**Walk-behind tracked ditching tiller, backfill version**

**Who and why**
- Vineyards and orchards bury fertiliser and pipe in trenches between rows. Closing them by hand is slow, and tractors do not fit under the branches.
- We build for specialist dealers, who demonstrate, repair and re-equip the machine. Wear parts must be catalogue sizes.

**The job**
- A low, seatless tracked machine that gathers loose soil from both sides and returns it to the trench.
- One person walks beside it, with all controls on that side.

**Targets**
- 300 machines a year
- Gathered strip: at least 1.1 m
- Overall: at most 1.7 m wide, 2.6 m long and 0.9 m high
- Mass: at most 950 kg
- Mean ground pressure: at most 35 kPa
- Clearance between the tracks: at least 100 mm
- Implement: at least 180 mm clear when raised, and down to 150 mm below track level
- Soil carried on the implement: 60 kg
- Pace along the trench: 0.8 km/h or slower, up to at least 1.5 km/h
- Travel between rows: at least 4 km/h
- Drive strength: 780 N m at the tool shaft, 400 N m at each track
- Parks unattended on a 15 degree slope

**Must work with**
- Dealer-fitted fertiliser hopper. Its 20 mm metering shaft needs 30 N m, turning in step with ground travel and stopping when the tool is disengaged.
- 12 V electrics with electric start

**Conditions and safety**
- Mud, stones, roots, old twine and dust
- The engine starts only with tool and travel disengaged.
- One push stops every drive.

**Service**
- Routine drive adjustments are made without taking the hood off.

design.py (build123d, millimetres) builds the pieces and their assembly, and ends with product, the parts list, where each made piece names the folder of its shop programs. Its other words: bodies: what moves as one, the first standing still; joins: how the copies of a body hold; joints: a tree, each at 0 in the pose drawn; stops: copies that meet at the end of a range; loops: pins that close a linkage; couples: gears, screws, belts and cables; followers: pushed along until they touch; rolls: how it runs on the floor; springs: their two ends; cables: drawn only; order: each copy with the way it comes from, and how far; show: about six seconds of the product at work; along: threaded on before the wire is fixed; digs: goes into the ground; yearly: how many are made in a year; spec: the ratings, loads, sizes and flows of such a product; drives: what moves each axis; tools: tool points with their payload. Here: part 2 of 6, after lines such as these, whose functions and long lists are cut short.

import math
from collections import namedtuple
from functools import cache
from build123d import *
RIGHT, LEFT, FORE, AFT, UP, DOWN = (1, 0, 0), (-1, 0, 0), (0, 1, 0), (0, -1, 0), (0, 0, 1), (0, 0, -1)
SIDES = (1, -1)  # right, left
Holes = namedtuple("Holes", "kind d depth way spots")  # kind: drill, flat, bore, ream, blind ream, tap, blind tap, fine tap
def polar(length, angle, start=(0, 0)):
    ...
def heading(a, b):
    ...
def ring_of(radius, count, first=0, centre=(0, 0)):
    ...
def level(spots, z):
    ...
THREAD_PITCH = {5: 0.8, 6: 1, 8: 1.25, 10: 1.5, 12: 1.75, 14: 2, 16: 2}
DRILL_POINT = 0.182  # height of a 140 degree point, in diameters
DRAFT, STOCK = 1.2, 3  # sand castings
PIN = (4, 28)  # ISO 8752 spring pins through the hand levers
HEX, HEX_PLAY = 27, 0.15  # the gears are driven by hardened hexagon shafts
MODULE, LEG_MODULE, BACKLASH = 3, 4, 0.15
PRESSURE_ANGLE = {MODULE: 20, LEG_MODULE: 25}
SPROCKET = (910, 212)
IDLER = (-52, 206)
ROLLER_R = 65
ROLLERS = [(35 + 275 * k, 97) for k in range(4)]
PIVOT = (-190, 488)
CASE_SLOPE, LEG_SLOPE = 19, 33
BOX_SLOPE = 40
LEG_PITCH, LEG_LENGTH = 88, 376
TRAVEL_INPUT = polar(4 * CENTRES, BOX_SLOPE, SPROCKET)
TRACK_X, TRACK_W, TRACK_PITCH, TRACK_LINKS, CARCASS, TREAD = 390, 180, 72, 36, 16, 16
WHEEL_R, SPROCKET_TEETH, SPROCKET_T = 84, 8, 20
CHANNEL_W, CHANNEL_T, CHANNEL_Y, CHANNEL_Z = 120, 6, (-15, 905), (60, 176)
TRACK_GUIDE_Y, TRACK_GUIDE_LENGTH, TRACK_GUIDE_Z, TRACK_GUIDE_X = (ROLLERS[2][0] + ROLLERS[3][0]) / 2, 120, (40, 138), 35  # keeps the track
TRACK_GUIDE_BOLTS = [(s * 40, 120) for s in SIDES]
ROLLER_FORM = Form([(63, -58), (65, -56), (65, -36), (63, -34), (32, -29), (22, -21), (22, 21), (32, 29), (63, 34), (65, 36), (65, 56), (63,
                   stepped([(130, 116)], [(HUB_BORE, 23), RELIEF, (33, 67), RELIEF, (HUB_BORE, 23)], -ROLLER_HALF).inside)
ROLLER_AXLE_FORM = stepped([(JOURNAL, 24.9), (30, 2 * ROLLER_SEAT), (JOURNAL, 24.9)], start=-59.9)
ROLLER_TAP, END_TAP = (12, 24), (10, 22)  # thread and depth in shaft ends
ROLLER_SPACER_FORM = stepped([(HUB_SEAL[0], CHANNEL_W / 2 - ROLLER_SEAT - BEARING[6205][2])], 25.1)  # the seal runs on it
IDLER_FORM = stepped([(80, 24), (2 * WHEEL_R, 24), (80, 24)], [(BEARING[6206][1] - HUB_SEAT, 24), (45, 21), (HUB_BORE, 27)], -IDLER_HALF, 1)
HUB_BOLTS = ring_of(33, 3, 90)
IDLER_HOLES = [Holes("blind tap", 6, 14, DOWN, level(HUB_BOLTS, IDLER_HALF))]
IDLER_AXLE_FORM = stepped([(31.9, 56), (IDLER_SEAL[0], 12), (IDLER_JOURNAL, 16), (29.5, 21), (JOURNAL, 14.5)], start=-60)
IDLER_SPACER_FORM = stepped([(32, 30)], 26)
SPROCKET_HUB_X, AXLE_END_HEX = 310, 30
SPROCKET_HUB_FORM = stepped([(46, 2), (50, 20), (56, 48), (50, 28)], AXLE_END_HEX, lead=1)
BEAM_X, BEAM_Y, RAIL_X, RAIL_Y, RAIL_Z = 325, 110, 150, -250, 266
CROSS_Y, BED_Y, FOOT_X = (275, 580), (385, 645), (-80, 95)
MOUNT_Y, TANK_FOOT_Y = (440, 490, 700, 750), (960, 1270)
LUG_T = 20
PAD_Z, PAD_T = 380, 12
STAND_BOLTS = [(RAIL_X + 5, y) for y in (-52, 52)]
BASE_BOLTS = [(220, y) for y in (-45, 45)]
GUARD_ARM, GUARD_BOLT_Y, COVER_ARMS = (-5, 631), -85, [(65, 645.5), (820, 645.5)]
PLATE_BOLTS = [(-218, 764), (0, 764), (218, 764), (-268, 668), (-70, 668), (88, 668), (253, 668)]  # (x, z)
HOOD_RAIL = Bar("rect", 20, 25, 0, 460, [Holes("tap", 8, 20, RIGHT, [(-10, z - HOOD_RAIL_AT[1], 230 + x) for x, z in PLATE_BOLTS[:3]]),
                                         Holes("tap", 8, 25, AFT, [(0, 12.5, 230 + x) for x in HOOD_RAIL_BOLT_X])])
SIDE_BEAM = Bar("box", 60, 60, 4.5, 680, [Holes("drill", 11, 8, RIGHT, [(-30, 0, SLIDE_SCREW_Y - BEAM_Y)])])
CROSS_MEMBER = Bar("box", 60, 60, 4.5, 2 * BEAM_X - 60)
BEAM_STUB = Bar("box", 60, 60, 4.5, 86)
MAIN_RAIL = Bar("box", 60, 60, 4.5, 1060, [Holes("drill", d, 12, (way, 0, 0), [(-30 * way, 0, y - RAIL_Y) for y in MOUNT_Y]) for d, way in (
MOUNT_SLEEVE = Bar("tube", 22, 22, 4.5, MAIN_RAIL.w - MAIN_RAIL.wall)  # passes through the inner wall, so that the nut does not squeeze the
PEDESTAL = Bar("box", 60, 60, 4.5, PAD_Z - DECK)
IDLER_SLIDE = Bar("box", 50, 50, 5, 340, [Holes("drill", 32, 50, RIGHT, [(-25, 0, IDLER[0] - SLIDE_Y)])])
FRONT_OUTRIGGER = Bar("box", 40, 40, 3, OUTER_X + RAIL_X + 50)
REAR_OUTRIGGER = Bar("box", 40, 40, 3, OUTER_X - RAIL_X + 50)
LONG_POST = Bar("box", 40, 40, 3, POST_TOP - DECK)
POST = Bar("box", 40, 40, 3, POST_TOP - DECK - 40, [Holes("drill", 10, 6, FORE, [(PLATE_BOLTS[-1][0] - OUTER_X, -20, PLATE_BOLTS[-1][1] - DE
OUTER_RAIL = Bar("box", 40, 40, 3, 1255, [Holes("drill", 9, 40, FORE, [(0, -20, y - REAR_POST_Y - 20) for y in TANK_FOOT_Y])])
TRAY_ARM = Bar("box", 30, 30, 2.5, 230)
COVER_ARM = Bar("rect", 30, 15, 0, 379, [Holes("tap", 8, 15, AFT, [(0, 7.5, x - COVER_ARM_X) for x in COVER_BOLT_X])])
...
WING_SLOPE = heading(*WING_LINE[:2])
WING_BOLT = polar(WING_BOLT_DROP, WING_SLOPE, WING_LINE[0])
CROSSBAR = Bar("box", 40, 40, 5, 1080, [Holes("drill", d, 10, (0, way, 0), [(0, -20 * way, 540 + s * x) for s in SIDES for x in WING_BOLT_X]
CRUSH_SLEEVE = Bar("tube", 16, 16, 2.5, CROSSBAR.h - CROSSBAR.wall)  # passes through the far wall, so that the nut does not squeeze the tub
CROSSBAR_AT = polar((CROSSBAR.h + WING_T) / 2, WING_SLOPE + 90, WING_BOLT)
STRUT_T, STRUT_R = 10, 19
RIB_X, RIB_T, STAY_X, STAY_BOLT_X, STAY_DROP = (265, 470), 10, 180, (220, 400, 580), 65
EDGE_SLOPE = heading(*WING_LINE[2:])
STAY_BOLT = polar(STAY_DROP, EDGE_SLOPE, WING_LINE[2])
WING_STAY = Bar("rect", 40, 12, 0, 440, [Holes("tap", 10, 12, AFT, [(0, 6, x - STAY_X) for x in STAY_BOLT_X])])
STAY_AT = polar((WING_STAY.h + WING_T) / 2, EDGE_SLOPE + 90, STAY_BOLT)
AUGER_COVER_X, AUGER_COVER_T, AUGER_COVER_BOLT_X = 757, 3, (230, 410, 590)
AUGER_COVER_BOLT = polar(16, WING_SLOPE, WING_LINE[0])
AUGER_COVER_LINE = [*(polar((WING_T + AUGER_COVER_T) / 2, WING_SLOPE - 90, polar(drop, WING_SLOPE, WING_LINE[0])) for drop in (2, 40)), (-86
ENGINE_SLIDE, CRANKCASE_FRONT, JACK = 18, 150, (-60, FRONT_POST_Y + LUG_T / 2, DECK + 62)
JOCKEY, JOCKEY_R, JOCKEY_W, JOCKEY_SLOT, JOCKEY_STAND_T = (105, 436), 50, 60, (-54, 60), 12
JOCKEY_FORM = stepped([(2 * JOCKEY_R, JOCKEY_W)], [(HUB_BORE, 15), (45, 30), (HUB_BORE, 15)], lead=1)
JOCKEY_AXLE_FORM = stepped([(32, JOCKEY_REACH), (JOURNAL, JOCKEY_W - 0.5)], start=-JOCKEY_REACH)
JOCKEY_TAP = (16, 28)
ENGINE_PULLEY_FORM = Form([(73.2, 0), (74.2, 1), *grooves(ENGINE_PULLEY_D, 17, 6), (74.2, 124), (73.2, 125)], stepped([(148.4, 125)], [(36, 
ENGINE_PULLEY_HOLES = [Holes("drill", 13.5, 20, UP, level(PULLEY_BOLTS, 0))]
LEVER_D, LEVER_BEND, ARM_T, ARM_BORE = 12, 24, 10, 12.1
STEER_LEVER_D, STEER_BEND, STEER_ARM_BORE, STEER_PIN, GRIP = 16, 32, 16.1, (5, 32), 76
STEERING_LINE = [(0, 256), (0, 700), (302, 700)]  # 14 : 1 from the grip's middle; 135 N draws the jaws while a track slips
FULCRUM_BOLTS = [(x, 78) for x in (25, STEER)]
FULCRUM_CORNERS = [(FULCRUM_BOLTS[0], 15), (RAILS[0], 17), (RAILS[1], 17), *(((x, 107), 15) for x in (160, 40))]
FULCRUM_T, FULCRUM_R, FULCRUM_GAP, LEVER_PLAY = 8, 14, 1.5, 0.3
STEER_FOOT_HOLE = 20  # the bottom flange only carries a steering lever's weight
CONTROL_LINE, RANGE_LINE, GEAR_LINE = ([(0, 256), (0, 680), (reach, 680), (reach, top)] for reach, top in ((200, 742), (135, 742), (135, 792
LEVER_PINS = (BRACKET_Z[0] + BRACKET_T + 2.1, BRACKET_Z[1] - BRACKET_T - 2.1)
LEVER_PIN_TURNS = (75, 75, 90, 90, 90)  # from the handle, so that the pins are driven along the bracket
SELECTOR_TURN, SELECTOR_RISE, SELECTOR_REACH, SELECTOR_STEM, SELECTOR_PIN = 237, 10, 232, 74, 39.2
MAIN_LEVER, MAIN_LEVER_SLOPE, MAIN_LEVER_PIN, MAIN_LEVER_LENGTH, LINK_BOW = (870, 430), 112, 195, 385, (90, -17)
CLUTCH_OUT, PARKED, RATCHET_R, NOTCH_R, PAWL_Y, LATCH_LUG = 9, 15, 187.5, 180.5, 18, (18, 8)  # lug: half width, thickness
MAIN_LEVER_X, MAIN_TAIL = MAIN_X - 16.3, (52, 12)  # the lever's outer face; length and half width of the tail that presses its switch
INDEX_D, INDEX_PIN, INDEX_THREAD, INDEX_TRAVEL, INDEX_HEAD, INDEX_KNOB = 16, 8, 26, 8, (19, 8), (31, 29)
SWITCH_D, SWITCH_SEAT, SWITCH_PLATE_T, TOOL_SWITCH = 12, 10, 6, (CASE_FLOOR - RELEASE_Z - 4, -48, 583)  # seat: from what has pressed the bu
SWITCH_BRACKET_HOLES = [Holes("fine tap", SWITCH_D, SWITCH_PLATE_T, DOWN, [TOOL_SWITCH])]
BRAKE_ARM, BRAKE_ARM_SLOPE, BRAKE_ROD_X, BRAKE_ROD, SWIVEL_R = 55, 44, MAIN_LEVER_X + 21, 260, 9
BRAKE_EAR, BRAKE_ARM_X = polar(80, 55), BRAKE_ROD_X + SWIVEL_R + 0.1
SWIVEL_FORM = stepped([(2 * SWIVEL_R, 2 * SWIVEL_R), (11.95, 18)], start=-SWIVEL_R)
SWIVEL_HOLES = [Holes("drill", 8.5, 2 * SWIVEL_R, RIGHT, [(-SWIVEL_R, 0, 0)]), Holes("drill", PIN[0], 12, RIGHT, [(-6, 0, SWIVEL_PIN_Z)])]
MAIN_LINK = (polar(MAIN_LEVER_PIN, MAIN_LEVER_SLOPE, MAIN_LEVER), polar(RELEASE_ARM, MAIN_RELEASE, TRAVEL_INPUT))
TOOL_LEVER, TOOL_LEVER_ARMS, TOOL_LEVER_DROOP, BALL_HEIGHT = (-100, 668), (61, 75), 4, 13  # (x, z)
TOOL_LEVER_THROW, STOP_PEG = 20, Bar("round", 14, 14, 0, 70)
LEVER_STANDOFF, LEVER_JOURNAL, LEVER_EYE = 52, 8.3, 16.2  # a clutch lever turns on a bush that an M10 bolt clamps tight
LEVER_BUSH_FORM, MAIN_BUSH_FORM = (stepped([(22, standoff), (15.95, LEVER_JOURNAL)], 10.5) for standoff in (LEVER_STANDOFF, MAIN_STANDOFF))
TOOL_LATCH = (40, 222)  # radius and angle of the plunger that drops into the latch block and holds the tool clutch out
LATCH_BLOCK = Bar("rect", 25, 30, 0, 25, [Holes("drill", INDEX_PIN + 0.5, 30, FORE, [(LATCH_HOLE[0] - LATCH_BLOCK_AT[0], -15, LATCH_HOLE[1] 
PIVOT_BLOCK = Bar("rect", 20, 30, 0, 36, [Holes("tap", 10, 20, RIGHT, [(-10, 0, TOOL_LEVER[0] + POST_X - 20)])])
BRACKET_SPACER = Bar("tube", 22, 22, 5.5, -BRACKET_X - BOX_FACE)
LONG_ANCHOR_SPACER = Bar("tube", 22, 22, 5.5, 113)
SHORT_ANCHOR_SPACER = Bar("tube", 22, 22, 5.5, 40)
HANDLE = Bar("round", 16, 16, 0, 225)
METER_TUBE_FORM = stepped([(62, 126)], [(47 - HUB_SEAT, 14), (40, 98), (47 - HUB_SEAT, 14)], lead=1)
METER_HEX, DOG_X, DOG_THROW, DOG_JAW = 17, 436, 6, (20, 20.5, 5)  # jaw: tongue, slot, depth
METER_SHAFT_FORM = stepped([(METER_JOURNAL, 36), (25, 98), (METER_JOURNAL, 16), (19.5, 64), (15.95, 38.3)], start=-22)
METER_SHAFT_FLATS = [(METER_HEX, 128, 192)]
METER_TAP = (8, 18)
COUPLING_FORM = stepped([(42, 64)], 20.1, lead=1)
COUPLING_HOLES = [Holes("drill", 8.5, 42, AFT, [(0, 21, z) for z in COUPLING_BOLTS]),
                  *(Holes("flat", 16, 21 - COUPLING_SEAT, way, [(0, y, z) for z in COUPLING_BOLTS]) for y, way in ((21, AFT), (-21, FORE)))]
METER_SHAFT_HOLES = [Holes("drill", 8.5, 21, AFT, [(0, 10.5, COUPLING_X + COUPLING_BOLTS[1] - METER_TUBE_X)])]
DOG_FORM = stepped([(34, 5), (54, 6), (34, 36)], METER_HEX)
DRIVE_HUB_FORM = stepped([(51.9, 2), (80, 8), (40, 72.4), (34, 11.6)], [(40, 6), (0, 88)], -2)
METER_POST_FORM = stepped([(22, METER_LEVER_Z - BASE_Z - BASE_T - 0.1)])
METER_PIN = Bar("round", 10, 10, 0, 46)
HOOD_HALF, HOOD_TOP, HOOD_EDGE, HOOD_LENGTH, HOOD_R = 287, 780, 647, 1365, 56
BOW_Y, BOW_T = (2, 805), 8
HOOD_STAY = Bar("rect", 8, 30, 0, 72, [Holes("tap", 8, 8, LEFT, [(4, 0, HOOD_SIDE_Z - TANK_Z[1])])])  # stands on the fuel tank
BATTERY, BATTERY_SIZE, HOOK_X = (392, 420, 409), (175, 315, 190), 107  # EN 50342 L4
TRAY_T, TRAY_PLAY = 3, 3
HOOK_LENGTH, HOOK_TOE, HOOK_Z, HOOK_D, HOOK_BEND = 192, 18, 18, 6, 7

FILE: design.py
def toward(at, way):
    return Location(Plane(at, z_dir=way))


def meshed(turn, teeth, mate, line):
    """The turn of a gear that meshes with a given one; line is the direction from that one to it."""
    return line + 180 + 180 / mate - (turn - line) * teeth / mate


# ---- Sketches
def flat(point):
    return Vector(point[0], point[1], 0)


def wrap(circles):
    """A taut loop round circles (centre, radius), given anticlockwise: centre, radius and the angles at which it comes on and leaves.
    A circle with a negative radius presses on the loop from outside."""
    leaves = [heading(a, b) - math.degrees(math.acos((r - q) / math.dist(a, b))) for (a, r), (b, q) in zip(circles, circles[1:] + circles[:1])]
    return [(c, r, leaves[k - 1], leaves[k - 1] + (leaves[k] - leaves[k - 1]) % math.copysign(360, r)) for k, (c, r) in enumerate(circles)]


def hull(*circles):
    arcs, edges = wrap(list(circles)), []
    for (c, r, a, b), (d, q, e, _) in zip(arcs, arcs[1:] + arcs[:1]):
        edges += [Edge.make_three_point_arc(*(flat(polar(r, t, c)) for t in (a, (a + b) / 2, b))), Edge.make_line(flat(polar(r, b, c)), flat(polar(q, e, d)))]
    return Face(Wire(edges))


def stations(circles, count, first):
    """Even steps round a taut loop, from the angle first on its first circle; x points outward."""
    arcs, runs, places = wrap(circles), [], []
    for (c, r, a, b), (d, q, e, _) in zip(arcs, arcs[1:] + arcs[:1]):
        runs.append((c, r, a, b, r * math.radians(b - a), math.dist(polar(r, b, c), polar(q, e, d))))
    total = sum(run[4] + run[5] for run in runs)
    for k in range(count):
        s = (runs[0][1] * math.radians((first - runs[0][2]) % 360) + k * total / count) % total
        for c, r, a, b, arc, straight in runs:
            if s <= arc + straight:
                angle = a + math.degrees(min(s, arc) / r)
                places.append(Pos(*polar(max(s - arc, 0), b + 90, polar(r, angle, c))) * Rot(0, 0, angle))
                break
            s -= arc + straight
    return places


def strip(start, way, moves, thick):
    """The section of a bent sheet along its middle line; a move is a length, or (radius, angle to the left)."""
    edges, at = [], start
    faces = lambda point, angle: [flat(polar(s * thick / 2, angle + 90, point)) for s in SIDES]
    edges.append(Edge.make_line(*faces(at, way)))
    for move in moves:
        if isinstance(move, tuple):
            radius = math.copysign(*move)
            centre = polar(radius, way + 90, at)
            steps = [(polar(radius, way + move[1] * f - 90, centre), way + move[1] * f) for f in (0, 0.5, 1)]
            edges += [Edge.make_three_point_arc(*three) for three in zip(*(faces(*step) for step in steps))]
            at, way = steps[-1]
        else:
            edges += [Edge.make_line(a, b) for a, b in zip(faces(at, way), faces(polar(move, way, at), way))]
            at = polar(move, way, at)
    return Face(Wire(edges + [Edge.make_line(*faces(at, way))]))


def folded(corners, thick, inner):
    """The same from the corners of the middle line and the inner bend radius."""
    ways, radius = [heading(a, b) for a, b in zip(corners, corners[1:])], inner + thick / 2
    turns = [0, *((b - a + 180) % 360 - 180 for a, b in zip(ways, ways[1:])), 0]
    back, moves = [radius * math.tan(math.radians(abs(t) / 2)) for t in turns], []
    for k in range(len(ways)):
        moves += [math.dist(corners[k], corners[k + 1]) - back[k] - back[k + 1], (radius, turns[k + 1])]
    return strip(corners[0], ways[0], moves[:-1], thick)


def oblong(xs, ys, radius=0):
    with BuildSketch() as sketch:
        with Locations((sum(xs) / 2, sum(ys) / 2)):
            Rectangle(abs(xs[1] - xs[0]), abs(ys[1] - ys[0]))
        if radius:
            fillet(sketch.vertices(), radius)
    return sketch.face()


def disc(d, at=(0, 0)):
    return Pos(*at) * Face(Wire.make_circle(d / 2))


def outline(points, radius=0):
    face = Face(Wire.make_polygon([flat(p) for p in points]))
    face = face.fillet_2d(radius, face.vertices()) if radius else face
    return face if face.normal_at().Z > 0 else -face


def hexagon(across_flats):
    return outline(ring_of(across_flats / math.sqrt(3), 6))


@cache
def tooth_gaps(module, teeth):
    """What the hob takes from a blank: involutes, with a tooth on +x."""
    pitch, pressure = module * teeth / 2, PRESSURE_ANGLE[module]
    base, tip, root = pitch * math.cos(math.radians(pressure)), pitch + module + 0.1, pitch - 1.25 * module
    involute = lambda r: math.degrees(math.tan(math.acos(min(1, base / r))) - math.acos(min(1, base / r)))
    half = lambda r: math.degrees((math.pi * module / 2 - BACKLASH) / (2 * pitch)) + involute(pitch) - involute(r)
    corner = 0.2 * module
    sunk = pitch - root - corner
    aside = math.pi * module / 4 + BACKLASH / 2 - sunk * math.tan(math.radians(pressure)) - corner / math.cos(math.radians(pressure))

    def rolled(slope):
        """Radius and angle of the root fillet where the hob's rounded corner touches it at this slope."""
        x = sunk / math.tan(math.radians(slope))
        u, v = polar(corner, -slope, (x, pitch - sunk))
        return math.hypot(u, v), 180 / teeth - math.degrees(math.atan2(u, v) - (x - aside) / pitch)

    foot, edges = rolled(pressure)[0], []
    half_tooth = [rolled(90), rolled(pressure + 22), *((r, half(r)) for r in (foot, (foot + tip) / 2, tip))]
    for k in range(teeth):
        front, back, following = ([flat(polar(r, 360 * j / teeth + s * angle)) for r, angle in half_tooth] for j, s in ((k, -1), (k, 1), (k + 1, -1)))
        edges += [Edge.make_three_point_arc(*flank[j:j + 3]) for flank in (front, back) for j in (0, 2)]
        edges += [Edge.make_line(front[-1], back[-1]), Edge.make_line(back[0], following[0])]
    return Face(Wire.make_circle(tip + 1), [Wire(edges)])


# ---- Features, for use inside BuildPart
def pad(sketch, start, end, plane=Plane.XY, mode=Mode.ADD):
    extrude(plane.offset(start) * sketch, amount=end - start, dir=plane.z_dir, mode=mode)


def cut(sketch, start, end, plane=Plane.XY):
    pad(sketch, start, end, plane, Mode.SUBTRACT)


def pierce(d, spots, start, end, plane=Plane.XY):
    cut(Sketch([disc(d, spot) for spot in spots]), start, end, plane)


def spin(points, place=Location(), mode=Mode.ADD):
    add(place * Solid.revolve(Plane.XZ * outline(points), 360, Axis.Z), mode=mode)


def turn_form(form):
    spin(form.outside + form.inside[::-1])


def drafted(sketch, start, end, edge=0, mode=Mode.ADD):
    """A cast body or pocket that narrows from start to end, with its far edge rounded."""
    body = Solid.extrude_taper(sketch, (0, 0, abs(end - start)), DRAFT)
    body = body.fillet(edge, body.faces().sort_by(Axis.Z)[-1].edges()) if edge else body
    add(Pos(0, 0, start) * (body if end > start else body.mirror(Plane.XY)), mode=mode)


def machine(table):
    for kind, d, depth, way, spots in table:
        section = [(0, 0), (d / 2, 0), (d / 2, depth), (0, depth)]
        if kind == "blind tap":
            core, floor = d - THREAD_PITCH[d], depth + 2 * THREAD_PITCH[d]
            section[3:] = [(core / 2, depth), (core / 2, floor), (0, floor + DRILL_POINT * core)]
        if kind == "blind ream":
            section[3:] = [(d / 2 - 0.1, depth), (d / 2 - 0.1, depth + 1), (0, depth + 1)]
        tool = Solid.revolve(Plane.XZ * outline(section), 360, Axis.Z)
        add([toward(spot, way) * tool for spot in spots], mode=Mode.SUBTRACT)


def end_taps(form, thread, first=True, last=True):
    ends = [(UP, form.outside[0][1])] * first + [(DOWN, form.outside[-1][1])] * last
    return [Holes("blind tap", *thread, way, [(0, 0, z)]) for way, z in ends]


def mill_flats(flats):
    for across_flats, start, end in flats:
        cut(disc(2 * across_flats) - hexagon(across_flats), start, end)


def jaw_slot(width, start, end):
    cut(oblong((-30, 30), (-width / 2, width / 2)), start, end)


def jaw_tongue(width, start, end):
    for s in SIDES:
        cut(oblong((-30, 30), (s * width / 2, s * 30)), start, end)


def jaw_gaps(first, start, end):
    for k in range(JAWS):
        cut(outline([(0, 0), *(polar(JAW_HUB, first + 360 * k / JAWS + s * JAW_GAP / 2) for s in SIDES)]), start, end)


# ---- Families of pieces
def sawn(bar):
    with BuildPart() as piece:
        with BuildSketch():
            if bar.kind == "box":
                RectangleRounded(bar.w, bar.h, 1.5 * bar.wall)
                RectangleRounded(bar.w - 2 * bar.wall, bar.h - 2 * bar.wall, 0.5 * bar.wall, mode=Mode.SUBTRACT)
            elif bar.kind == "rect":
                Rectangle(bar.w, bar.h)
            else:
                Circle(bar.w / 2)
                if bar.wall:
                    Circle(bar.w / 2 - bar.wall, mode=Mode.SUBTRACT)
        extrude(amount=bar.length)
        machine(bar.holes)
    return piece.part


def turned(form, holes=(), flats=(), socket=0, play=HEX_PLAY):
    with BuildPart() as piece:
        turn_form(form)
        mill_flats(flats)
        if socket:
            cut(hexagon(socket + play), form.outside[0][1], form.outside[-1][1])
        machine(holes)
    return piece.part


def hobbed(wheel):
    with BuildPart() as piece:
        add(turned(wheel.form, socket=wheel.hexagon and 2 * wheel.form.inside[1][0], play=wheel.play))
        cut(tooth_gaps(wheel.module, wheel.teeth), *wheel.faces)
    return piece.part


def plate(sketch, thick, *holes):
    with BuildPart() as piece:
        pad(sketch, 0, thick)
        for d, spots in holes:
            pierce(d, spots, 0, thick)
    return piece.part


def bent_rod(corners, d, radius):
    """A rod that starts up z and is bent in the xz plane."""
    with BuildPart() as piece:
        with BuildLine(Plane.XZ) as path:
            FilletPolyline(*corners, radius=radius)
        with BuildSketch(Plane.XY.offset(corners[0][1])):
            Circle(d / 2)
        sweep(path=path.line)
    return piece.part


# ---- Frame
def make_side_beam():
    return sawn(SIDE_BEAM)


def make_cross_member():
    return sawn(CROSS_MEMBER)


def make_beam_stub():
    return sawn(BEAM_STUB)


def make_main_rail():
    return sawn(MAIN_RAIL)


def make_mount_sleeve():
    return sawn(MOUNT_SLEEVE)


def make_pedestal():
    return sawn(PEDESTAL)


def make_front_outrigger():
    return sawn(FRONT_OUTRIGGER)


def make_rear_outrigger():
    return sawn(REAR_OUTRIGGER)


def make_long_post():
    return sawn(LONG_POST)


def make_post():
    return sawn(POST)


def make_outer_rail():
    return sawn(OUTER_RAIL)


def make_tray_arm():
    return sawn(TRAY_ARM)


def make_cover_arm():
    return sawn(COVER_ARM)


def make_guard_arm():
    return sawn(GUARD_BAR)


def make_guard_tab():
    return sawn(GUARD_TAB)


def make_stop_peg():
    return sawn(STOP_PEG)


def make_hood_tab():
    return sawn(HOOD_TAB)


def make_hood_rail():
    return sawn(HOOD_RAIL)


def make_hood_stay():
    return sawn(HOOD_STAY)


def make_roller_channel():
    half, low, top = (CHANNEL_W + CHANNEL_T) / 2, CHANNEL_Z[0], CHANNEL_Z[1] - CHANNEL_T / 2
    with BuildPart() as channel:
        pad(folded([(-half, low), (-half, top), (half, top), (half, low)], CHANNEL_T, 8), -CHANNEL_Y[1], -CHANNEL_Y[0], Plane.XZ)
        fillet(channel.edges().filter_by(Axis.X).group_by(Axis.Z)[0], 30)
        pierce(13, ROLLERS, -CHANNEL_W, CHANNEL_W, Plane.YZ)
        pierce(11, [(TRACK_GUIDE_Y + y, z) for y, z in TRACK_GUIDE_BOLTS], -CHANNEL_W, CHANNEL_W, Plane.YZ)
        for reach, span in ((46, (-60, 40)), (16, (-60, 90)), (16, (800, 950))):  # idler and sprocket dip through the web; the idler slides in 50 to free the track
            cut(oblong((-reach, reach), span, 8), top - CHANNEL_T, top + CHANNEL_T)
    return channel.part


def make_track_guide():
    outer, inner = (CHANNEL_W - CHANNEL_T) / 2, TRACK_GUIDE_X + CHANNEL_T / 2
    with BuildPart() as guide:
        pad(folded([(outer, TRACK_GUIDE_Z[1]), (outer, 98), (inner, 66), (inner, TRACK_GUIDE_Z[0])], CHANNEL_T, 8), -TRACK_GUIDE_LENGTH / 2, TRACK_GUIDE_LENGTH / 2, Plane.XZ)
        pierce(11, TRACK_GUIDE_BOLTS, 0, CHANNEL_W, Plane.YZ)
    return guide.part


def make_engine_bed():
    with BuildPart() as bed:
        pad(oblong((-170, 170), (-40, 40), 5), 0, 12)
        for x in FOOT_X:
            cut(hull(((x, -ENGINE_SLIDE), 7.5), ((x, ENGINE_SLIDE), 7.5)), 0, 12)
    return bed.part


def make_pivot_pad():
    return plate(oblong((104, 240), (-70, 70), 8), PAD_T, (12, STAND_BOLTS), (10, BASE_BOLTS))


def make_ram_lug():
    return plate(disc(56) + oblong((0, CROSS_Y[0] - 30 - RAM_BASE[0]), (-22, 22)), 20, (25.2, [(0, 0)]))


def make_beam_lug():
    return plate(oblong((-20, 20), (-22, 20), 3), LUG_T, (16, [(0, 0)]))


def make_slide_lug():
    return plate(oblong((-17, 17), (-27, 16), 3), LUG_T)


def hood_section(inset, low):
    with BuildSketch() as section:
        add(oblong((inset - HOOD_HALF, HOOD_HALF - inset), (low, HOOD_TOP - inset)))
        fillet(section.vertices().group_by(Axis.Y)[-1], HOOD_R - inset)
    return section.face()


def make_hood_bow():
    return plate(hood_section(2.5, 653) - oblong((-235, 235), (684, 750), 15), BOW_T, (9, PLATE_BOLTS[:3]), (8, PLATE_BOLTS[3:]), (11, [TOOL_LEVER]))


def make_battery_tray():
    half, long = ((size + TRAY_T) / 2 + TRAY_PLAY for size in BATTERY_SIZE[:2])
    trough = lambda reach: folded([(-reach, 28), (-reach, -TRAY_T / 2), (reach, -TRAY_T / 2), (reach, 28)], TRAY_T, TRAY_T)
    with BuildPart() as tray:
        pad(trough(half), 6 - long, long - 6, Plane.XZ)
        pad(trough(long), 6 - half, half - 6, Plane.YZ)
        pierce(7, [(0, HOOK_Z)], -HOOK_X, HOOK_X, Plane.YZ)
    return tray.part


# ---- Running gear
def make_roller():
    return turned(ROLLER_FORM)


def make_roller_axle():
    return turned(ROLLER_AXLE_FORM, end_taps(ROLLER_AXLE_FORM, ROLLER_TAP))


def make_roller_spacer():
    return turned(ROLLER_SPACER_FORM)


def make_idler():
    return turned(IDLER_FORM, IDLER_HOLES)


def make_idler_axle():
    return turned(IDLER_AXLE_FORM, end_taps(IDLER_AXLE_FORM, END_TAP, first=False))


def make_idler_spacer():
    return turned(IDLER_SPACER_FORM)


def make_idler_slide():
    return sawn(IDLER_SLIDE)


def make_hub_cap():
    return plate(disc(80), 8, (6.6, HUB_BOLTS))


def make_sprocket_hub():
    return turned(SPROCKET_HUB_FORM, socket=AXLE_END_HEX)


def make_track_sprocket():
    with BuildPart() as sprocket:
        with BuildSketch():
            Circle(WHEEL_R)
            with PolarLocations(0, SPROCKET_TEETH):
                add(outline([(72, -20), (99, -6), (99, 6), (72, 20)], 4))
            with PolarLocations(56, SPROCKET_TEETH // 2, 45):
                Circle(14, mode=Mode.SUBTRACT)
            Circle(25.15, mode=Mode.SUBTRACT)
        extrude(amount=SPROCKET_T)
    return sprocket.part


def track_wheels(grown):
    return [(SPROCKET, WHEEL_R + grown), (IDLER, WHEEL_R + grown), (ROLLERS[0], ROLLER_R + grown), (ROLLERS[-1], ROLLER_R + grown)]


def make_track():
    half, skin = TRACK_W / 2, CARCASS / 2
    places = stations(track_wheels(skin), 2 * TRACK_LINKS, 0)
    tread = outline([(skin - 4, -17), (skin + TREAD, -9), (skin + TREAD, 9), (skin - 4, 17)])
    guide = outline([(2 - skin, -14), (2 - skin, 14), (-skin - 20, 6), (-skin - 20, -6)])
    block = lambda section, start, end: Pos(0, 0, start) * Solid.extrude(section, (0, 0, end - start))
    with BuildPart() as track:
        pad(hull(*track_wheels(CARCASS)) - hull(*track_wheels(0)), -half, half)
        add([p * block(tread, *span) for p in places[1::2] for span in ((-half + 4, -42), (-32, 32), (42, half - 4))])
        add([p * block(guide, *span) for p in places[1::2] for span in ((-30, -14), (14, 30))])
        add([p * block(oblong((-16, 16), (-19, 19)), -13, 13) for p in places[::2]], mode=Mode.SUBTRACT)  # drive holes
    return track.part


# ---- Travel gearbox
def drain_boss(radius):
    return hull((PLUGS[1], radius), ((PLUGS[1][0], -40), radius))


def drum_foot(ear, waist):
    return hull(*(circle for at in DRUM_BOLTS for circle in ((at, ear), ((0, 0), waist))))


def behind_ear(at, depth):
    """A place between the hole of an ear and the row of shafts."""
    return polar(depth, heading(at, (min(max(at[0], 0), INPUT), 0)), at)


def box_casting(side):
    """One half of the travel gearcase as it leaves the sand."""
    row = lambda r: hull(((0, 0), r), ((INPUT, 0), r))
    back, face = BOX_ROOM + BOX_WALL, BOX_FACE + STOCK
    bosses = [(oblong(*AXLE_PAD), face), (hull(((40, 0), 44), ((STEER, 0), 44)), face), (disc(70, (COUNTER, 0)), BOX_HUB)]
    if side > 0:
        bosses += [(disc(70, (RANGE, 0)), BOX_HUB), (disc(108, (INPUT, 0)), face), *((disc(32, at), RAIL_BOSS) for at in RAILS[:2]), *((disc(36, at), RAIL_BOSS) for at in RAILS[2:]), *((disc(34, at), face) for at in PLUGS[::2] + SHAFT_PLUGS), (drain_boss(17), face)]
    else:
        bosses += [(disc(96, (INPUT, 0)), face), *((disc(38, at), face) for at in RAILS[1:4]), *((disc(28, at), face) for at in BRACKET_BOLTS + FULCRUM_BOLTS[1:]),
                   (hull((RAILS[0], 19), (FULCRUM_BOLTS[0], 14), ((FULCRUM_BOLTS[0][0], 20), 14), ((RAILS[0][0], 20), 19)), face), (hull((RAILS[4], 19), (REVERSE, 19)), face), (Pos(RANGE, 0) * drum_foot(12, 35), face)]
    with BuildPart() as half:
        drafted(row(BOX_R + BOX_WALL), -side * STOCK, side * back, 4)
        for at in BOX_BOLTS + BOX_DOWELS:
            drafted(hull((at, 16), (behind_ear(at, 24), 22)), -side * STOCK, side * EAR_H, 2)
        for sketch, height in bosses:
            drafted(sketch, side * (BOX_ROOM + 1), side * height, 2)
        drafted(row(BOX_R), -side * STOCK, side * BOX_ROOM, 3, Mode.SUBTRACT)
    return half.part


def travel_case(side):
    with BuildPart() as half:
        add(box_casting(side))
        cut(oblong((-130, 540), (-130, 130)), -side * STOCK, 0)
        for seat in box_seats(side):
            cut(seat, side * BOX_FACE, side * (BOX_FACE + STOCK))
        machine(box_holes(side))
    return half.part


def box_seats(side):
    """Where the bosses are faced; on the left all stand level."""
    if side < 0:
        return [oblong((-70, INPUT + 60), (-100, 100))]
    return [oblong((-62, 62), (-56, 56), 14), hull(((40, 0), 46), ((STEER, 0), 46)), disc(112, (INPUT, 0)), *(disc(38, at) for at in PLUGS[::2] + SHAFT_PLUGS), drain_boss(19)]


def make_right_travel_case():
    return travel_case(1)


def make_left_travel_case():
    return travel_case(-1)


def make_input_nose():
    return turned(NOSE_FORM)


def make_clutch_spacer():
    return turned(CLUTCH_SPACER_FORM)


def make_layshaft():
    return turned(LAYSHAFT_FORM, flats=[(HEX, -BOX_ROOM, BOX_ROOM)])


def make_steering_shaft():
    return turned(STEERING_SHAFT_FORM)


def make_half_axle():
    return turned(HALF_AXLE_FORM, end_taps(HALF_AXLE_FORM, END_TAP), HALF_AXLE_FLATS)


def make_axle_tube():
    return turned(AXLE_TUBE_FORM)


def make_range_spacer():
    return turned(RANGE_SPACER_FORM)


def make_reverse_stud():
    return turned(REVERSE_STUD_FORM)


def make_shift_rail():
    return turned(RAIL_FORM, RAIL_HOLES)


def make_steering_rail():
    with BuildPart() as rail:
        add(turned(STEERING_RAIL_FORM, STEERING_RAIL_HOLES))
        cut(oblong((-STEER_RAIL_D, STEER_RAIL_D), (-STEER_RAIL_D, -VENT_FLOOR)), *VENT_Z)
    return rail.part


def make_change_wheel_34():
    return hobbed(CHANGE_WHEEL[34])


def make_change_wheel_43():
    return hobbed(CHANGE_WHEEL[43])


def make_change_wheel_51():
    return hobbed(CHANGE_WHEEL[51])


def make_drive_wheel():
    return hobbed(DRIVE_WHEEL)


def make_first_gear():
    return hobbed(LOW_SLIDER)


def make_second_gear():
    return hobbed(SLIDER[25])


def make_range_gear():
    return hobbed(SLIDER[17])


def make_ring_gear():
    return hobbed(SLIDER_RING)


def make_centre_pinion():
    return hobbed(CENTRE_PINION)


def make_reverse_gear():
    return hobbed(REVERSE_IDLER)


def keyway_floor(key):
    return Plane.YZ.offset(key.floor) * hull(*(((0, key.z + s * (key.length - key.w) / 2), key.w / 2) for s in SIDES))


def keyed(shaft, key):
    with BuildPart() as piece:
        add(shaft)
        extrude(keyway_floor(key), amount=key.h, dir=RIGHT, mode=Mode.SUBTRACT)
    return piece.part


def make_range_shaft():
    return keyed(turned(RANGE_SHAFT_FORM, flats=[(HEX, -BOX_ROOM, BOX_ROOM)]), DRUM_KEY)


def make_travel_input_shaft():
    end = TRAVEL_INPUT_FORM.outside[-1][1]
    with BuildPart() as shaft:
        add(keyed(turned(TRAVEL_INPUT_FORM, end_taps(TRAVEL_INPUT_FORM, END_TAP, last=False), [(HEX, CLUTCH_HUB, end)]), CLUTCH_KEY))
        jaw_slot(PUMP_SLOT[0], end - PUMP_SLOT[1], end)
    return shaft.part


def make_tool_input_shaft():
    return keyed(turned(TOOL_INPUT_FORM, end_taps(TOOL_INPUT_FORM, END_TAP, last=False), TOOL_INPUT_FLATS), CLUTCH_KEY)


def make_centre_wheel():
    with BuildPart() as wheel:
        add(hobbed(CENTRE_WHEEL))
        machine(CENTRE_WHEEL_HOLES)
        for s in SIDES:
            jaw_gaps(WHEEL_GAP, s * JAW_ROOT, s * (JAW_ROOT + JAW_DEPTH))
    return wheel.part


def make_steering_pinion():
    with BuildPart() as pinion:
        add(hobbed(STEERING_PINION))
        jaw_gaps(PINION_GAP, JAW_ROOT, JAW_ROOT + JAW_DEPTH)
    return pinion.part


def make_brake_cone():
    return turned(BRAKE_CONE_FORM)


def make_brake_cup():
    return turned(BRAKE_CUP_FORM, socket=CUP_HEX)


def make_brake_cap():
    return turned(BRAKE_CAP_FORM, BRAKE_CAP_HOLES, BRAKE_CAP_FLATS)


def make_axle_flange():
    return plate(oblong(*AXLE_PAD), 12, (85.3, [(0, 0)]), (11, AXLE_BOLTS))

def make_axle_mount():
    bolts = [(y - SPROCKET[0], RAIL_Z - SPROCKET[1]) for y in MOUNT_Y]
    arm = hull((bolts[0], 28), (bolts[-1], 28))  # the long tail takes the pull of the track
    return plate(arm + hull(((0, 0), 52), (bolts[-1], 27), (bolts[-2], 27)), 12, (85.3, [(0, 0)]), (13, bolts), (22, [polar(math.hypot(*AXLE_BOLTS[2]), BOX_SLOPE + heading((0, 0), AXLE_BOLTS[2]))]))


def fork(neck, thick, rail, heel):
    half = neck / 2 + 11
    with BuildPart() as piece:
        with BuildSketch():
            add(outline([(-14, -half), (18, -half), (FORK_REACH - 1, -heel), (FORK_REACH - 1, heel), (18, half), (-14, half)], 2))
            add(hull(((0, 0), neck / 2 + 0.2), ((-40, 0), neck / 2 + 0.2)), mode=Mode.SUBTRACT)
            add(disc(rail + 0.15, (FORK_REACH, 0)), mode=Mode.SUBTRACT)
        extrude(amount=thick / 2, both=True)
    return piece.part


def make_shift_fork():
    return fork(NECK, FORK_T, RAIL_D, 10)


def make_steering_fork():
    return fork(STEER_NECK, STEER_FORK_T, STEER_RAIL_D, 17)


def arm_holes(pin):
    d, length = pin
    return [Holes("drill", d, length + 1, FORE, [(0, -length / 2 - 0.5, ARM_T / 2)])]


def shift_arm(reach, detents=(), bore=ARM_BORE, pin=PIN, rail_pin=6):
    with BuildPart() as arm:
        pad(hull(((0, 0), pin[1] / 2), ((reach + 2, 0), rail_pin + 5)), 0, ARM_T)
        pierce(bore, [(0, 0)], 0, ARM_T)
        cut(hull(*(((reach + x, 0), rail_pin / 2 + 0.15) for x in (-2, 20))), 0, ARM_T)
        if detents:
            pierce(5, detents, 0, ARM_T)
        machine(arm_holes(pin))
    return arm.part


SELECTOR_SWING = math.degrees(math.atan(TOOL_THROW / 2 / SELECTOR_ARM))


def make_shift_arm():
    return shift_arm(SHIFT_ARM)


def make_steering_arm():
    return shift_arm(STEER_ARM, bore=STEER_ARM_BORE, pin=STEER_PIN, rail_pin=STEER_RAIL_PIN)


def make_selector_arm():
    return shift_arm(SELECTOR_ARM, [polar(SELECTOR_DETENT, s * SELECTOR_SWING) for s in SIDES])


def in_box(at):
    """(y, z) of a place on the travel gearbox."""
    return polar(at[1], BOX_SLOPE + 90, polar(at[0], BOX_SLOPE, SPROCKET))


LEVER_Y = [in_box(s.rail)[0] + s.arm for s in SHIFTERS]
BRAKE_CAM = in_box((RANGE + DRUM_CAM[0], DRUM_CAM[1]))
BRAKE_SWIVEL = polar(BRAKE_ARM, BRAKE_ARM_SLOPE, BRAKE_CAM)
ARM_Z = [round(in_box(s.rail)[1] + (STEER_RAIL_D if s.shaft == STEER else RAIL_D) / 2 + 0.33, 1) for s in SHIFTERS]
SELECTOR_PINS = [(SELECTOR_PIN, 90), (ARM_T / 2, SELECTOR_TURN + SELECTOR_SWING + 90)]


def lever_pins(*shifters):
    """Height and direction of a lever's cross pins: two locate it in the bracket, and one drives the arm."""
    return [*((z, LEVER_PIN_TURNS[shifters[0]]) for z in LEVER_PINS), *((ARM_Z[k] + ARM_T / 2, -SHIFTERS[k].splay) for k in shifters)]


def pin_holes(pins, rod=LEVER_D, pin=PIN):
    return [Holes("drill", pin[0], rod, (*polar(-1, angle), 0), [(*polar(rod / 2, angle), z)]) for z, angle in pins]


def hand_lever(corners, pins):
    with BuildPart() as lever:
        add(bent_rod(corners, LEVER_D, LEVER_BEND))
        machine(pin_holes(pins))
    return lever.part


SELECTOR_LINE = [(0, 0), (0, SELECTOR_STEM), polar(SELECTOR_REACH, SELECTOR_RISE, (0, SELECTOR_STEM))]
STEERING_LEVER_HOLES = pin_holes(lever_pins(0)[:2], STEER_LEVER_D) + pin_holes(lever_pins(0, 1)[2:], STEER_LEVER_D, STEER_PIN)  # drilled for either side


def make_steering_lever():
    with BuildPart() as lever:
        add(bent_rod(STEERING_LINE, STEER_LEVER_D, STEER_BEND))
        machine(STEERING_LEVER_HOLES)
    return lever.part


def make_control_lever():
    return hand_lever(CONTROL_LINE, lever_pins(3))


def make_range_lever():
    return hand_lever(RANGE_LINE, lever_pins(2))


def make_gear_lever():
    return hand_lever(GEAR_LINE, lever_pins(4))


def make_selector_lever():
    return hand_lever(SELECTOR_LINE, SELECTOR_PINS)


def make_bracket_spacer():
    return sawn(BRACKET_SPACER)


def make_lever_bush():
    return turned(LEVER_BUSH_FORM)


def make_main_lever_bush():
    return turned(MAIN_BUSH_FORM)


def make_pivot_block():
    return sawn(PIVOT_BLOCK)


def make_interlock_guide():
    return sawn(INTERLOCK_GUIDE)


def make_interlock_pin():
    return turned(INTERLOCK_PIN_FORM)


def make_long_anchor_spacer():
    return sawn(LONG_ANCHOR_SPACER)


def make_short_anchor_spacer():
    return sawn(SHORT_ANCHOR_SPACER)


def make_lever_bracket():
    low, high, web = BRACKET_Z[0] + BRACKET_T / 2, BRACKET_Z[1] - BRACKET_T / 2, -BRACKET_T / 2
    with BuildPart() as bracket:
        pad(folded([(48, low), (web, low), (web, high), (48, high)], BRACKET_T, 4), -BRACKET_Y[1], -BRACKET_Y[0], Plane.XZ)
        for rod, row in ((STEER_LEVER_D, LEVER_Y[:2]), (LEVER_D, LEVER_Y[2:])):
            pierce(rod + LEVER_PLAY, [(RAIL_PIN_X - BRACKET_X, y) for y in row], *BRACKET_Z)
        pierce(STEER_FOOT_HOLE, [(RAIL_PIN_X - BRACKET_X, y) for y in LEVER_Y[:2]], BRACKET_Z[0], BRACKET_Z[0] + BRACKET_T)
        pierce(LEVER_D + 0.5, [BRAKE_CAM], -BRACKET_T, 0, Plane.YZ)
        pierce(92, [TRAVEL_INPUT], -BRACKET_T, 0, Plane.YZ)
        pierce(11, [*map(in_box, BRACKET_BOLTS), polar(-ANCHOR[1], 0, TRAVEL_INPUT)], -BRACKET_T, 0, Plane.YZ)
        pierce(10.5, [MAIN_LEVER], -BRACKET_T, 0, Plane.YZ)
        pierce(9, list(map(in_box, GUIDE_BOLTS)), -BRACKET_T, 0, Plane.YZ)
    return bracket.part


def make_fulcrum_plate():
    return plate(hull(*FULCRUM_CORNERS), FULCRUM_T, (18, RAILS[:2]), (11, FULCRUM_BOLTS))


def make_fulcrum_lug():
    shank = oblong((0, -RAIL_PIN_X - BOX_FACE - FULCRUM_T), (-FULCRUM_R, FULCRUM_R))
    return plate(disc(2 * FULCRUM_R) + shank, FULCRUM_T, (STEER_LEVER_D + LEVER_PLAY, [(0, 0)]))


def make_main_clutch_lever():
    wall, stop = PAWL_Y - INDEX_PIN / 2 - 0.1, PAWL_Y + LATCH_LUG[0] + 0.05
    notch = outline([(wall, NOTCH_R), (wall + 8.6, NOTCH_R), (wall + 20, NOTCH_R + 8), (wall, NOTCH_R + 8)])  # a square wall, and a ramp to the next notch
    with BuildSketch() as sketch:
        add(Rot(0, 0, MAIN_LEVER_SLOPE) * (oblong((0, MAIN_LEVER_LENGTH), (-13, 13), 6) + hull(((0, 0), MAIN_TAIL[1]), ((-MAIN_TAIL[0], 0), MAIN_TAIL[1]))))
        add([hull(((0, 0), 17), (BRAKE_EAR, 13)), disc(2 * RATCHET_R) & outline([(0, 0), *(polar(2 * RATCHET_R, a) for a in (59, MAIN_LEVER_SLOPE))])])
        add(Rot(0, 0, -PARKED) * oblong((stop, stop + 13), (174, 214), 2))  # the horn meets the latch lug
        add([Rot(0, 0, -turn) * notch for turn in (CLUTCH_OUT, PARKED)], mode=Mode.SUBTRACT)
    return plate(sketch.face(), 8, (LEVER_EYE, [(0, 0)]), (8, [polar(MAIN_LEVER_PIN, MAIN_LEVER_SLOPE), BRAKE_EAR]), (64, [polar(125, 85)]))


def make_main_clutch_link():
    ends = [(0, 0), (math.dist(*MAIN_LINK), 0)]
    rear, front = (hull((at, 14), (LINK_BOW, 14)) for at in ends)  # bowed under the pawl
    return plate(rear + front, 8, (10.2, ends))


def make_latch_lug():
    half, root = LATCH_LUG[0], RAIL_PIN_X - 12 - MAIN_LEVER_X - 4
    return plate(outline([(-half, -half), (22, -half), (root, -42), (root, 42), (22, half), (-half, half)], 4), LATCH_LUG[1], (INDEX_D, [(0, 0)]))


def make_switch_lug():
    return plate(oblong((-13, BRACKET_X - BRACKET_T - MAIN_LEVER_X - 4), (-15, 15)), SWITCH_PLATE_T, (SWITCH_D, [(0, 0)]))


def make_brake_arm():
    with BuildPart() as arm:
        add(plate(hull(((0, 0), PIN[1] / 2), ((BRAKE_ARM, 0), 13)), ARM_T, (ARM_BORE, [(0, 0), (BRAKE_ARM, 0)])))
        machine(arm_holes(PIN))
    return arm.part


def make_brake_swivel():
    return turned(SWIVEL_FORM, SWIVEL_HOLES)


# ---- Upper gearcase
def case_outline(grown, rear):
    with BuildSketch() as sketch:
        add(oblong((rear, CASE_FRONT + grown), (-CASE_HALF - grown, CASE_HALF + grown)))
        fillet(sketch.vertices().group_by(Axis.X)[-1], 24 + grown)
        fillet(sketch.vertices().group_by(Axis.X)[0], 8)
    return sketch.face()


def case_casting():
    top, wall, rear = CASE_SPLIT + STOCK, CASE_FLOOR - 1, CASE_END - 6
    with BuildPart() as case:
        drafted(case_outline(CASE_WALL, CASE_END), top, CASE_FLOOR - 10, 4)
        drafted(case_outline(24, CASE_END + 1), top, CASE_SPLIT - 13, 2)  # the cover's flange
        drafted(oblong((rear, CASE_END + 18), (-FLANGE_HALF - 2, FLANGE_HALF + 2), 6), top, -FLANGE_SIDE[-1], 2)  # the leg's flange
        drafted(oblong(TOP_PAD_SPAN[0], (80, TOP_PAD + 5), 6), top, TOP_PAD_SPAN[1][0], 2)
        drafted(hull((RAM_EYE, 29), ((RAM_EYE[0], -70), 40)), top, -RAM_FORK - 2, 3)
        drafted(disc(100), wall, -CASE_FACE - STOCK, 2)
        drafted(disc(30, CASE_RAIL), wall, -97, 3)
        drafted(disc(34, CASE_PLUG), wall, CASE_PLUG_Z - STOCK, 2)
        for at in CASE_SHAFTS:
            drafted(disc(70, at), wall, -80, 3)
        fillet([e for e in case.edges() if e.is_closed and e.length > 150 and abs(e.center().Z - CASE_FLOOR + 10) < 0.01], 3)
        drafted(case_outline(0, CASE_END + CASE_WALL), top, CASE_FLOOR, 3, Mode.SUBTRACT)
    return case.part


def make_upper_gearcase():
    with BuildPart() as case:
        add(case_casting())
        cut(oblong((-270, 100), (-170, 130)), CASE_SPLIT, CASE_SPLIT + STOCK)
        cut(disc(TRUNNION_SEAT), -CASE_FACE - STOCK, -CASE_FACE)
        cut(oblong((-130, 130), (-90, 80)), CASE_END - 10, CASE_END, Plane.YZ)
        cut(oblong(*END_WINDOW, 10), CASE_END, CASE_END + 24, Plane.YZ)
        cut(oblong(*TOP_SEAT, 10), -TOP_PAD - 12, -TOP_PAD, Plane.XZ)
        cut(oblong(*TOP_WINDOW, 10), -TOP_PAD, -TOP_PAD + 20, Plane.XZ)
        cut(oblong((RAM_EYE[0] - 50, RAM_EYE[0] + 50), (-170, RAM_SLOT[1])), -RAM_SLOT[0] / 2, RAM_SLOT[0] / 2)
        machine(CASE_HOLES)
    return case.part


def cover_casting():
    with BuildPart() as cover:
        drafted(case_outline(24, CASE_END + 1), -STOCK, COVER_T, 2)
        drafted(disc(28, CASE_RAIL), 0, 40, 3)
        for at in CASE_SHAFTS:
            drafted(disc(70, at), 0, 22, 3)
        fillet([e for e in cover.edges() if e.is_closed and abs(e.center().Z - COVER_T) < 0.01], 2)
        drafted(disc(COVER_BOSS), 0, CASE_FACE - CASE_SPLIT + STOCK, 2)
    return cover.part


def make_gearcase_cover():
    with BuildPart() as cover:
        add(cover_casting())
        cut(oblong((-270, 100), (-130, 130)), -STOCK, 0)
        cut(disc(COVER_SEAT), CASE_FACE - CASE_SPLIT, CASE_FACE - CASE_SPLIT + 3 * STOCK)
        machine(COVER_HOLES)
    return cover.part


def make_trunnion():
    return turned(TRUNNION_FORM, TRUNNION_HOLES)


def make_tool_layshaft():
    return turned(TOOL_LAYSHAFT_FORM, flats=[(LAYSHAFT_HEX, CASE_FLOOR, CASE_SPLIT)])


def make_tool_pinion():
    return hobbed(TOOL_PINION)


def make_tool_wheel():
    return hobbed(TOOL_WHEEL)


def make_leg_pinion():
    return hobbed(LEG_PINION)


def make_transfer_gear():
    return hobbed(TRANSFER_GEAR)


def make_selector_rail():
    return turned(SELECTOR_RAIL_FORM, SELECTOR_RAIL_HOLES)


def make_selector_boss():
    return turned(SELECTOR_BOSS_FORM)


def make_pivot_sleeve():
    return turned(SLEEVE_FORM, SLEEVE_HOLES)


def make_selector_cover():
    return plate(oblong((-211, -11), (-38, 56), 10), 8, (9, SELECTOR_BOLTS), (22.3, [SELECTOR]), (12, [(SELECTOR[0] + SELECTOR_DETENT, SELECTOR[1])]), (16, [BREATHER]))


def make_stand_web():
    foot = PAD_Z + 2 * PAD_T - PIVOT[1]
    return plate(outline([(-66, foot), (66, foot), (42, -12), (-42, -12)]) - disc(100.2), 12, (10, [ANCHOR]))


def make_stand_foot():
    return plate(oblong((100, 190), (-70, 70), 8), PAD_T, (13.5, STAND_BOLTS))


def make_stand_gusset():
    return plate(outline([(0, 0), (68, 0), (68, 16), (22, 39), (0, 39)]), 8)


def make_ram_pin():
    return turned(RAM_PIN_FORM, end_taps(RAM_PIN_FORM, END_TAP, first=False))


# ---- Drive leg
def leg_room():
    """The oil room round the row of gears."""
    with BuildSketch() as room:
        for at in [leg(0), *LEG_IDLERS]:
            add(disc(104, at))
        add(disc(152, leg(LEG_LENGTH)))
        fillet([v for v in room.vertices() if sum(abs(math.dist((v.X, v.Y), at) - r) < 0.01 for at, r in [(leg(0), 52), *((i, 52) for i in LEG_IDLERS), (leg(LEG_LENGTH), 76)]) > 1], 8)
    return room.face()


def leg_casting(side):
    """One half of the leg as it leaves the sand; the mould parts through its rib."""
    parting, joint = side * LEG_RIB, LEG_SPLIT - side * STOCK
    behind = oblong((-500, -4), (-250, 150))
    shapes = [(hull((leg(0), LEG_R), (leg(3 * LEG_PITCH), LEG_R)), LEG_HALF - 2),
              ((hull((leg(3 * LEG_PITCH), LEG_R - 2), (leg(LEG_LENGTH), 92)) & behind).face(), LEG_HALF - 2),
              (disc(2 * LEG_R - 3, leg(0)), LEG_HALF + STOCK),
              *((hull((at, 14), (polar(-30, 104, at), 14)), LEG_HALF - 2.5) for at in LEG_LUGS),
              *((disc(26, at), LEG_HALF + STOCK) for at in LEG_LUGS),
              (oblong((-LEG_FLANGE - STOCK, STOCK + 1), (-FLANGE_HALF, FLANGE_HALF), 4), FLANGE_SIDE[side])]
    with BuildPart() as half:
        for sketch, height in shapes:
            drafted(sketch, parting, side * height)
            drafted(sketch, parting, joint)
        for s, toe in ((1, leg(275, 56)), (-1, leg(235, -56))):
            for end in (-4, 4):
                drafted(outline([(-10, s * 116), toe, (-10, s * 50)]), parting, parting + end)
        drafted(leg_room(), joint, side * LEG_ROOM, mode=Mode.SUBTRACT)
    return half.part


def leg_seats():
    """Where the outside is faced for the seal cap and the struts."""
    return [disc(2 * LEG_R + 4, leg(0)), *(disc(32, at) for at in LEG_LUGS)]


def bolt_notch(side):
    """Leaves a flat for the bolt heads behind the flange, above (1) or below."""
    return hull(*(((-LEG_FLANGE - 10, side * LEG_BOLTS[0][0] + y), 10) for y in (-12, 12)))


def leg_half(side):
    with BuildPart() as half:
        add(leg_casting(side))
        cut(oblong((-420, 20), (-180, 130)), LEG_SPLIT - side * STOCK, LEG_SPLIT)
        cut(oblong((0, 20), (-130, 130)), -CASE_FACE, CASE_FACE)
        for seat in leg_seats():
            cut(seat, side * LEG_HALF, side * (LEG_HALF + STOCK))
        for s in SIDES:
            cut(bolt_notch(s), side * LEG_HALF, side * CASE_FACE)
        if side < 0:
            cut(bolt_notch(1), -LEG_SPLIT, LEG_SPLIT)
        machine(leg_holes(side))
    return half.part


def make_right_leg_half():
    return leg_half(1)


def make_left_leg_half():
    return leg_half(-1)


def make_leg_gear():
    return hobbed(LEG_IDLER)


def make_output_gear():
    return hobbed(OUTPUT_GEAR)


def make_tool_shaft():
    return turned(TOOL_SHAFT_FORM, TOOL_SHAFT_HOLES, TOOL_SHAFT_FLATS)


def make_seal_cap():
    return turned(SEAL_CAP_FORM, SEAL_CAP_HOLES)


# ---- Augers and blade
def flight_face(side, radii):
    """One face of a flight in a plane through its axis: the sheet lies steeper, and so cuts thicker, near the tube."""
    return [(r, side * FLIGHT_T / 2 * math.hypot(1, FLIGHT_PITCH / (2 * math.pi * r))) for r in radii]


FLIGHT_RADII = [FLIGHT_R[0], 50, 70, 105, FLIGHT_R[1]]


def make_left_flight():
    with BuildPart() as flight:
        with BuildLine() as path:
            Helix(FLIGHT_PITCH, FLIGHT_PITCH * FLIGHT_TURN / 360, FLIGHT_R[1])
        with BuildSketch(Plane.XZ):
            with BuildLine():
                top, bottom = (Spline(*flight_face(s, FLIGHT_RADII)) for s in SIDES)
                Line(top @ 0, bottom @ 0)
                Line(top @ 1, bottom @ 1)
            make_face()
        sweep(path=path.wire(), is_frenet=True)
    return flight.part


def make_right_flight():
    with BuildPart() as flight:
        mirror(make_left_flight(), Plane.XZ)
    return flight.part


def make_auger_tube():
    return sawn(AUGER_TUBE)


def make_auger_hub():
    return turned(AUGER_HUB_FORM, AUGER_HUB_HOLES, socket=AUGER_HEX)


def make_dirt_cup():
    return turned(DIRT_CUP_FORM)


def make_crossbar():
    return sawn(CROSSBAR)


def make_crush_sleeve():
    return sawn(CRUSH_SLEEVE)


def make_right_wing():
    with BuildPart() as wing:
        pad(folded(WING_LINE, WING_T, 6), *WING_X, Plane.YZ)
        for d, at, slope, row in ((11, WING_BOLT, WING_SLOPE, WING_BOLT_X), (11, STAY_BOLT, EDGE_SLOPE, STAY_BOLT_X), (9, AUGER_COVER_BOLT, WING_SLOPE, AUGER_COVER_BOLT_X)):
            machine([Holes("drill", d, 2 * WING_T, (0, *polar(1, slope + 90)), [(x, *polar(-WING_T, slope + 90, at)) for x in row])])
    return wing.part


def make_left_wing():
    with BuildPart() as wing:
        mirror(make_right_wing(), Plane.YZ)
    return wing.part


def in_leg(at):
    """(y, z) of a place on the leg."""
    return polar(at[1], CASE_SLOPE + 90, polar(at[0] + CASE_END, CASE_SLOPE, PIVOT))


def bar_seat(bar, at, slope):
    """The notch in which a bar is welded."""
    return Pos(*at) * Rot(0, 0, slope) * oblong(*((-size / 2 - 0.1, size / 2 + 0.1) for size in (bar.w, bar.h)), 1.5 * bar.wall)


def make_blade_strut():
    feet = [in_leg(at) for at in LEG_LUGS]
    rear, front = (hull((at, 16), (CROSSBAR_AT, STRUT_R)) for at in feet)
    return plate(rear + front - bar_seat(CROSSBAR, CROSSBAR_AT, WING_SLOPE), STRUT_T, (13, feet))


def make_wing_rib():
    upper = lambda down, off: polar(off, WING_SLOPE + 90, polar(down, WING_SLOPE, WING_BOLT))
    lower = lambda down, off: polar(off, EDGE_SLOPE + 90, polar(down, EDGE_SLOPE, STAY_BOLT))
    knee, ankle = WING_LINE[1:3]
    with BuildSketch() as sketch:
        add(outline([upper(20.1, 0), knee, ankle, lower(15, 0), lower(15, 28), polar(40, 0, ankle), polar(50, 0, knee), upper(28, 66), upper(-8, 48), upper(-8, 30), upper(20.1, 12)]))
        add([folded(WING_LINE, WING_T + 0.1, 6), bar_seat(CROSSBAR, CROSSBAR_AT, WING_SLOPE), bar_seat(WING_STAY, STAY_AT, EDGE_SLOPE)], mode=Mode.SUBTRACT)
    return plate(sketch.face(), RIB_T)


def make_wing_stay():
    return sawn(WING_STAY)


def make_auger_cover():
    with BuildPart() as cover:
        pad(folded(AUGER_COVER_LINE, AUGER_COVER_T, 4), -AUGER_COVER_X, AUGER_COVER_X, Plane.YZ)
        machine([Holes("drill", 9, 2 * WING_T, (0, *polar(1, WING_SLOPE + 90)), [(s * x, *polar(-2 * WING_T, WING_SLOPE + 90, AUGER_COVER_BOLT)) for s in SIDES for x in AUGER_COVER_BOLT_X])])
    return cover.part


def make_auger_cover_end():
    return plate(outline([*AUGER_COVER_LINE[1:3], (-868, 230), (-790, 130), (-600, 130), *WING_LINE[2:0:-1]], 8), AUGER_COVER_T)


def make_centre_share():
    bolts = CAP_BOLTS[1:3]
    blade = outline([(-22, -52), (-22, 52), (-60, 52), (-205, 78), (-238, 38), (-196, 48), (-70, 16), (-52, -52)], 4)
    return plate(blade - disc(CAP_NOSE[0] + 2), 8, (9, bolts))


# ---- Belt drive and tool clutch lever
def make_engine_pulley():
    return turned(ENGINE_PULLEY_FORM, ENGINE_PULLEY_HOLES)


JOCKEY_TAPS = end_taps(JOCKEY_AXLE_FORM, JOCKEY_TAP, last=False) + end_taps(JOCKEY_AXLE_FORM, END_TAP, first=False)


def make_jockey():
    return turned(JOCKEY_FORM)


def make_jockey_axle():
    return turned(JOCKEY_AXLE_FORM, JOCKEY_TAPS)


def make_jockey_stand():
    slot = hull(*(((0, z), 8.5) for z in JOCKEY_SLOT))
    return plate(oblong((-35, 35), (RAIL_Z - 22 - JOCKEY[1], JOCKEY_SLOT[1] + 28), 8) - slot, JOCKEY_STAND_T)


def make_tool_clutch_handle():
    return sawn(HANDLE)


def make_tool_clutch_lever():
    (long, short), latch = TOOL_LEVER_ARMS, polar(*TOOL_LATCH)
    sketch = oblong((-118, 6), (-14, 14), 6) + hull(((0, 0), 17), (latch, 14)) + hull(((0, 0), 12), ((0, -short), 12))
    return plate(sketch, 8, (LEVER_EYE, [(0, 0)]), (8, [(-long, 0), (0, -short)]), (INDEX_D, [latch]))


def make_latch_block():
    return sawn(LATCH_BLOCK)


def switch_bracket_blank():
    (x, y, z), back = TOOL_SWITCH, GUARD_ARM[0] - (GUARD_BAR.w + SWITCH_PLATE_T) / 2
    shelf = z - SWITCH_PLATE_T / 2
    with BuildPart() as bracket:
        pad(folded([(back, GUARD_ARM[1] + 3), (back, shelf), (y - 16, shelf)], SWITCH_PLATE_T, SWITCH_PLATE_T), x - 15, x + 15, Plane.YZ)
    return bracket.part


def make_switch_bracket():
    with BuildPart() as bracket:
        add(switch_bracket_blank())
        machine(SWITCH_BRACKET_HOLES)
    return bracket.part


# ---- Fertiliser meter drive
def make_meter_tube():
    return turned(METER_TUBE_FORM)


def make_meter_shaft():
    return turned(METER_SHAFT_FORM, end_taps(METER_SHAFT_FORM, METER_TAP, first=False) + METER_SHAFT_HOLES, METER_SHAFT_FLATS)


def make_meter_coupling():
    return turned(COUPLING_FORM, COUPLING_HOLES)


def make_drive_hub():
    return turned(DRIVE_HUB_FORM, DRIVE_HUB_HOLES)


def make_meter_post():
    return turned(METER_POST_FORM, end_taps(METER_POST_FORM, METER_TAP, first=False))


def make_meter_pin():
    return sawn(METER_PIN)


DRIVE_HUB_HOLES = [Holes("drill", 6.6, 8, UP, level(HUB_BOLTS, 0))]
BALL_Y = BALL_HEIGHT - LEVER_STANDOFF - 0.1


def make_meter_dog():
    end = DOG_FORM.outside[-1][1]
    with BuildPart() as dog:
        add(turned(DOG_FORM, socket=METER_HEX))
        jaw_tongue(DOG_JAW[0], end - DOG_JAW[2], end)
    return dog.part
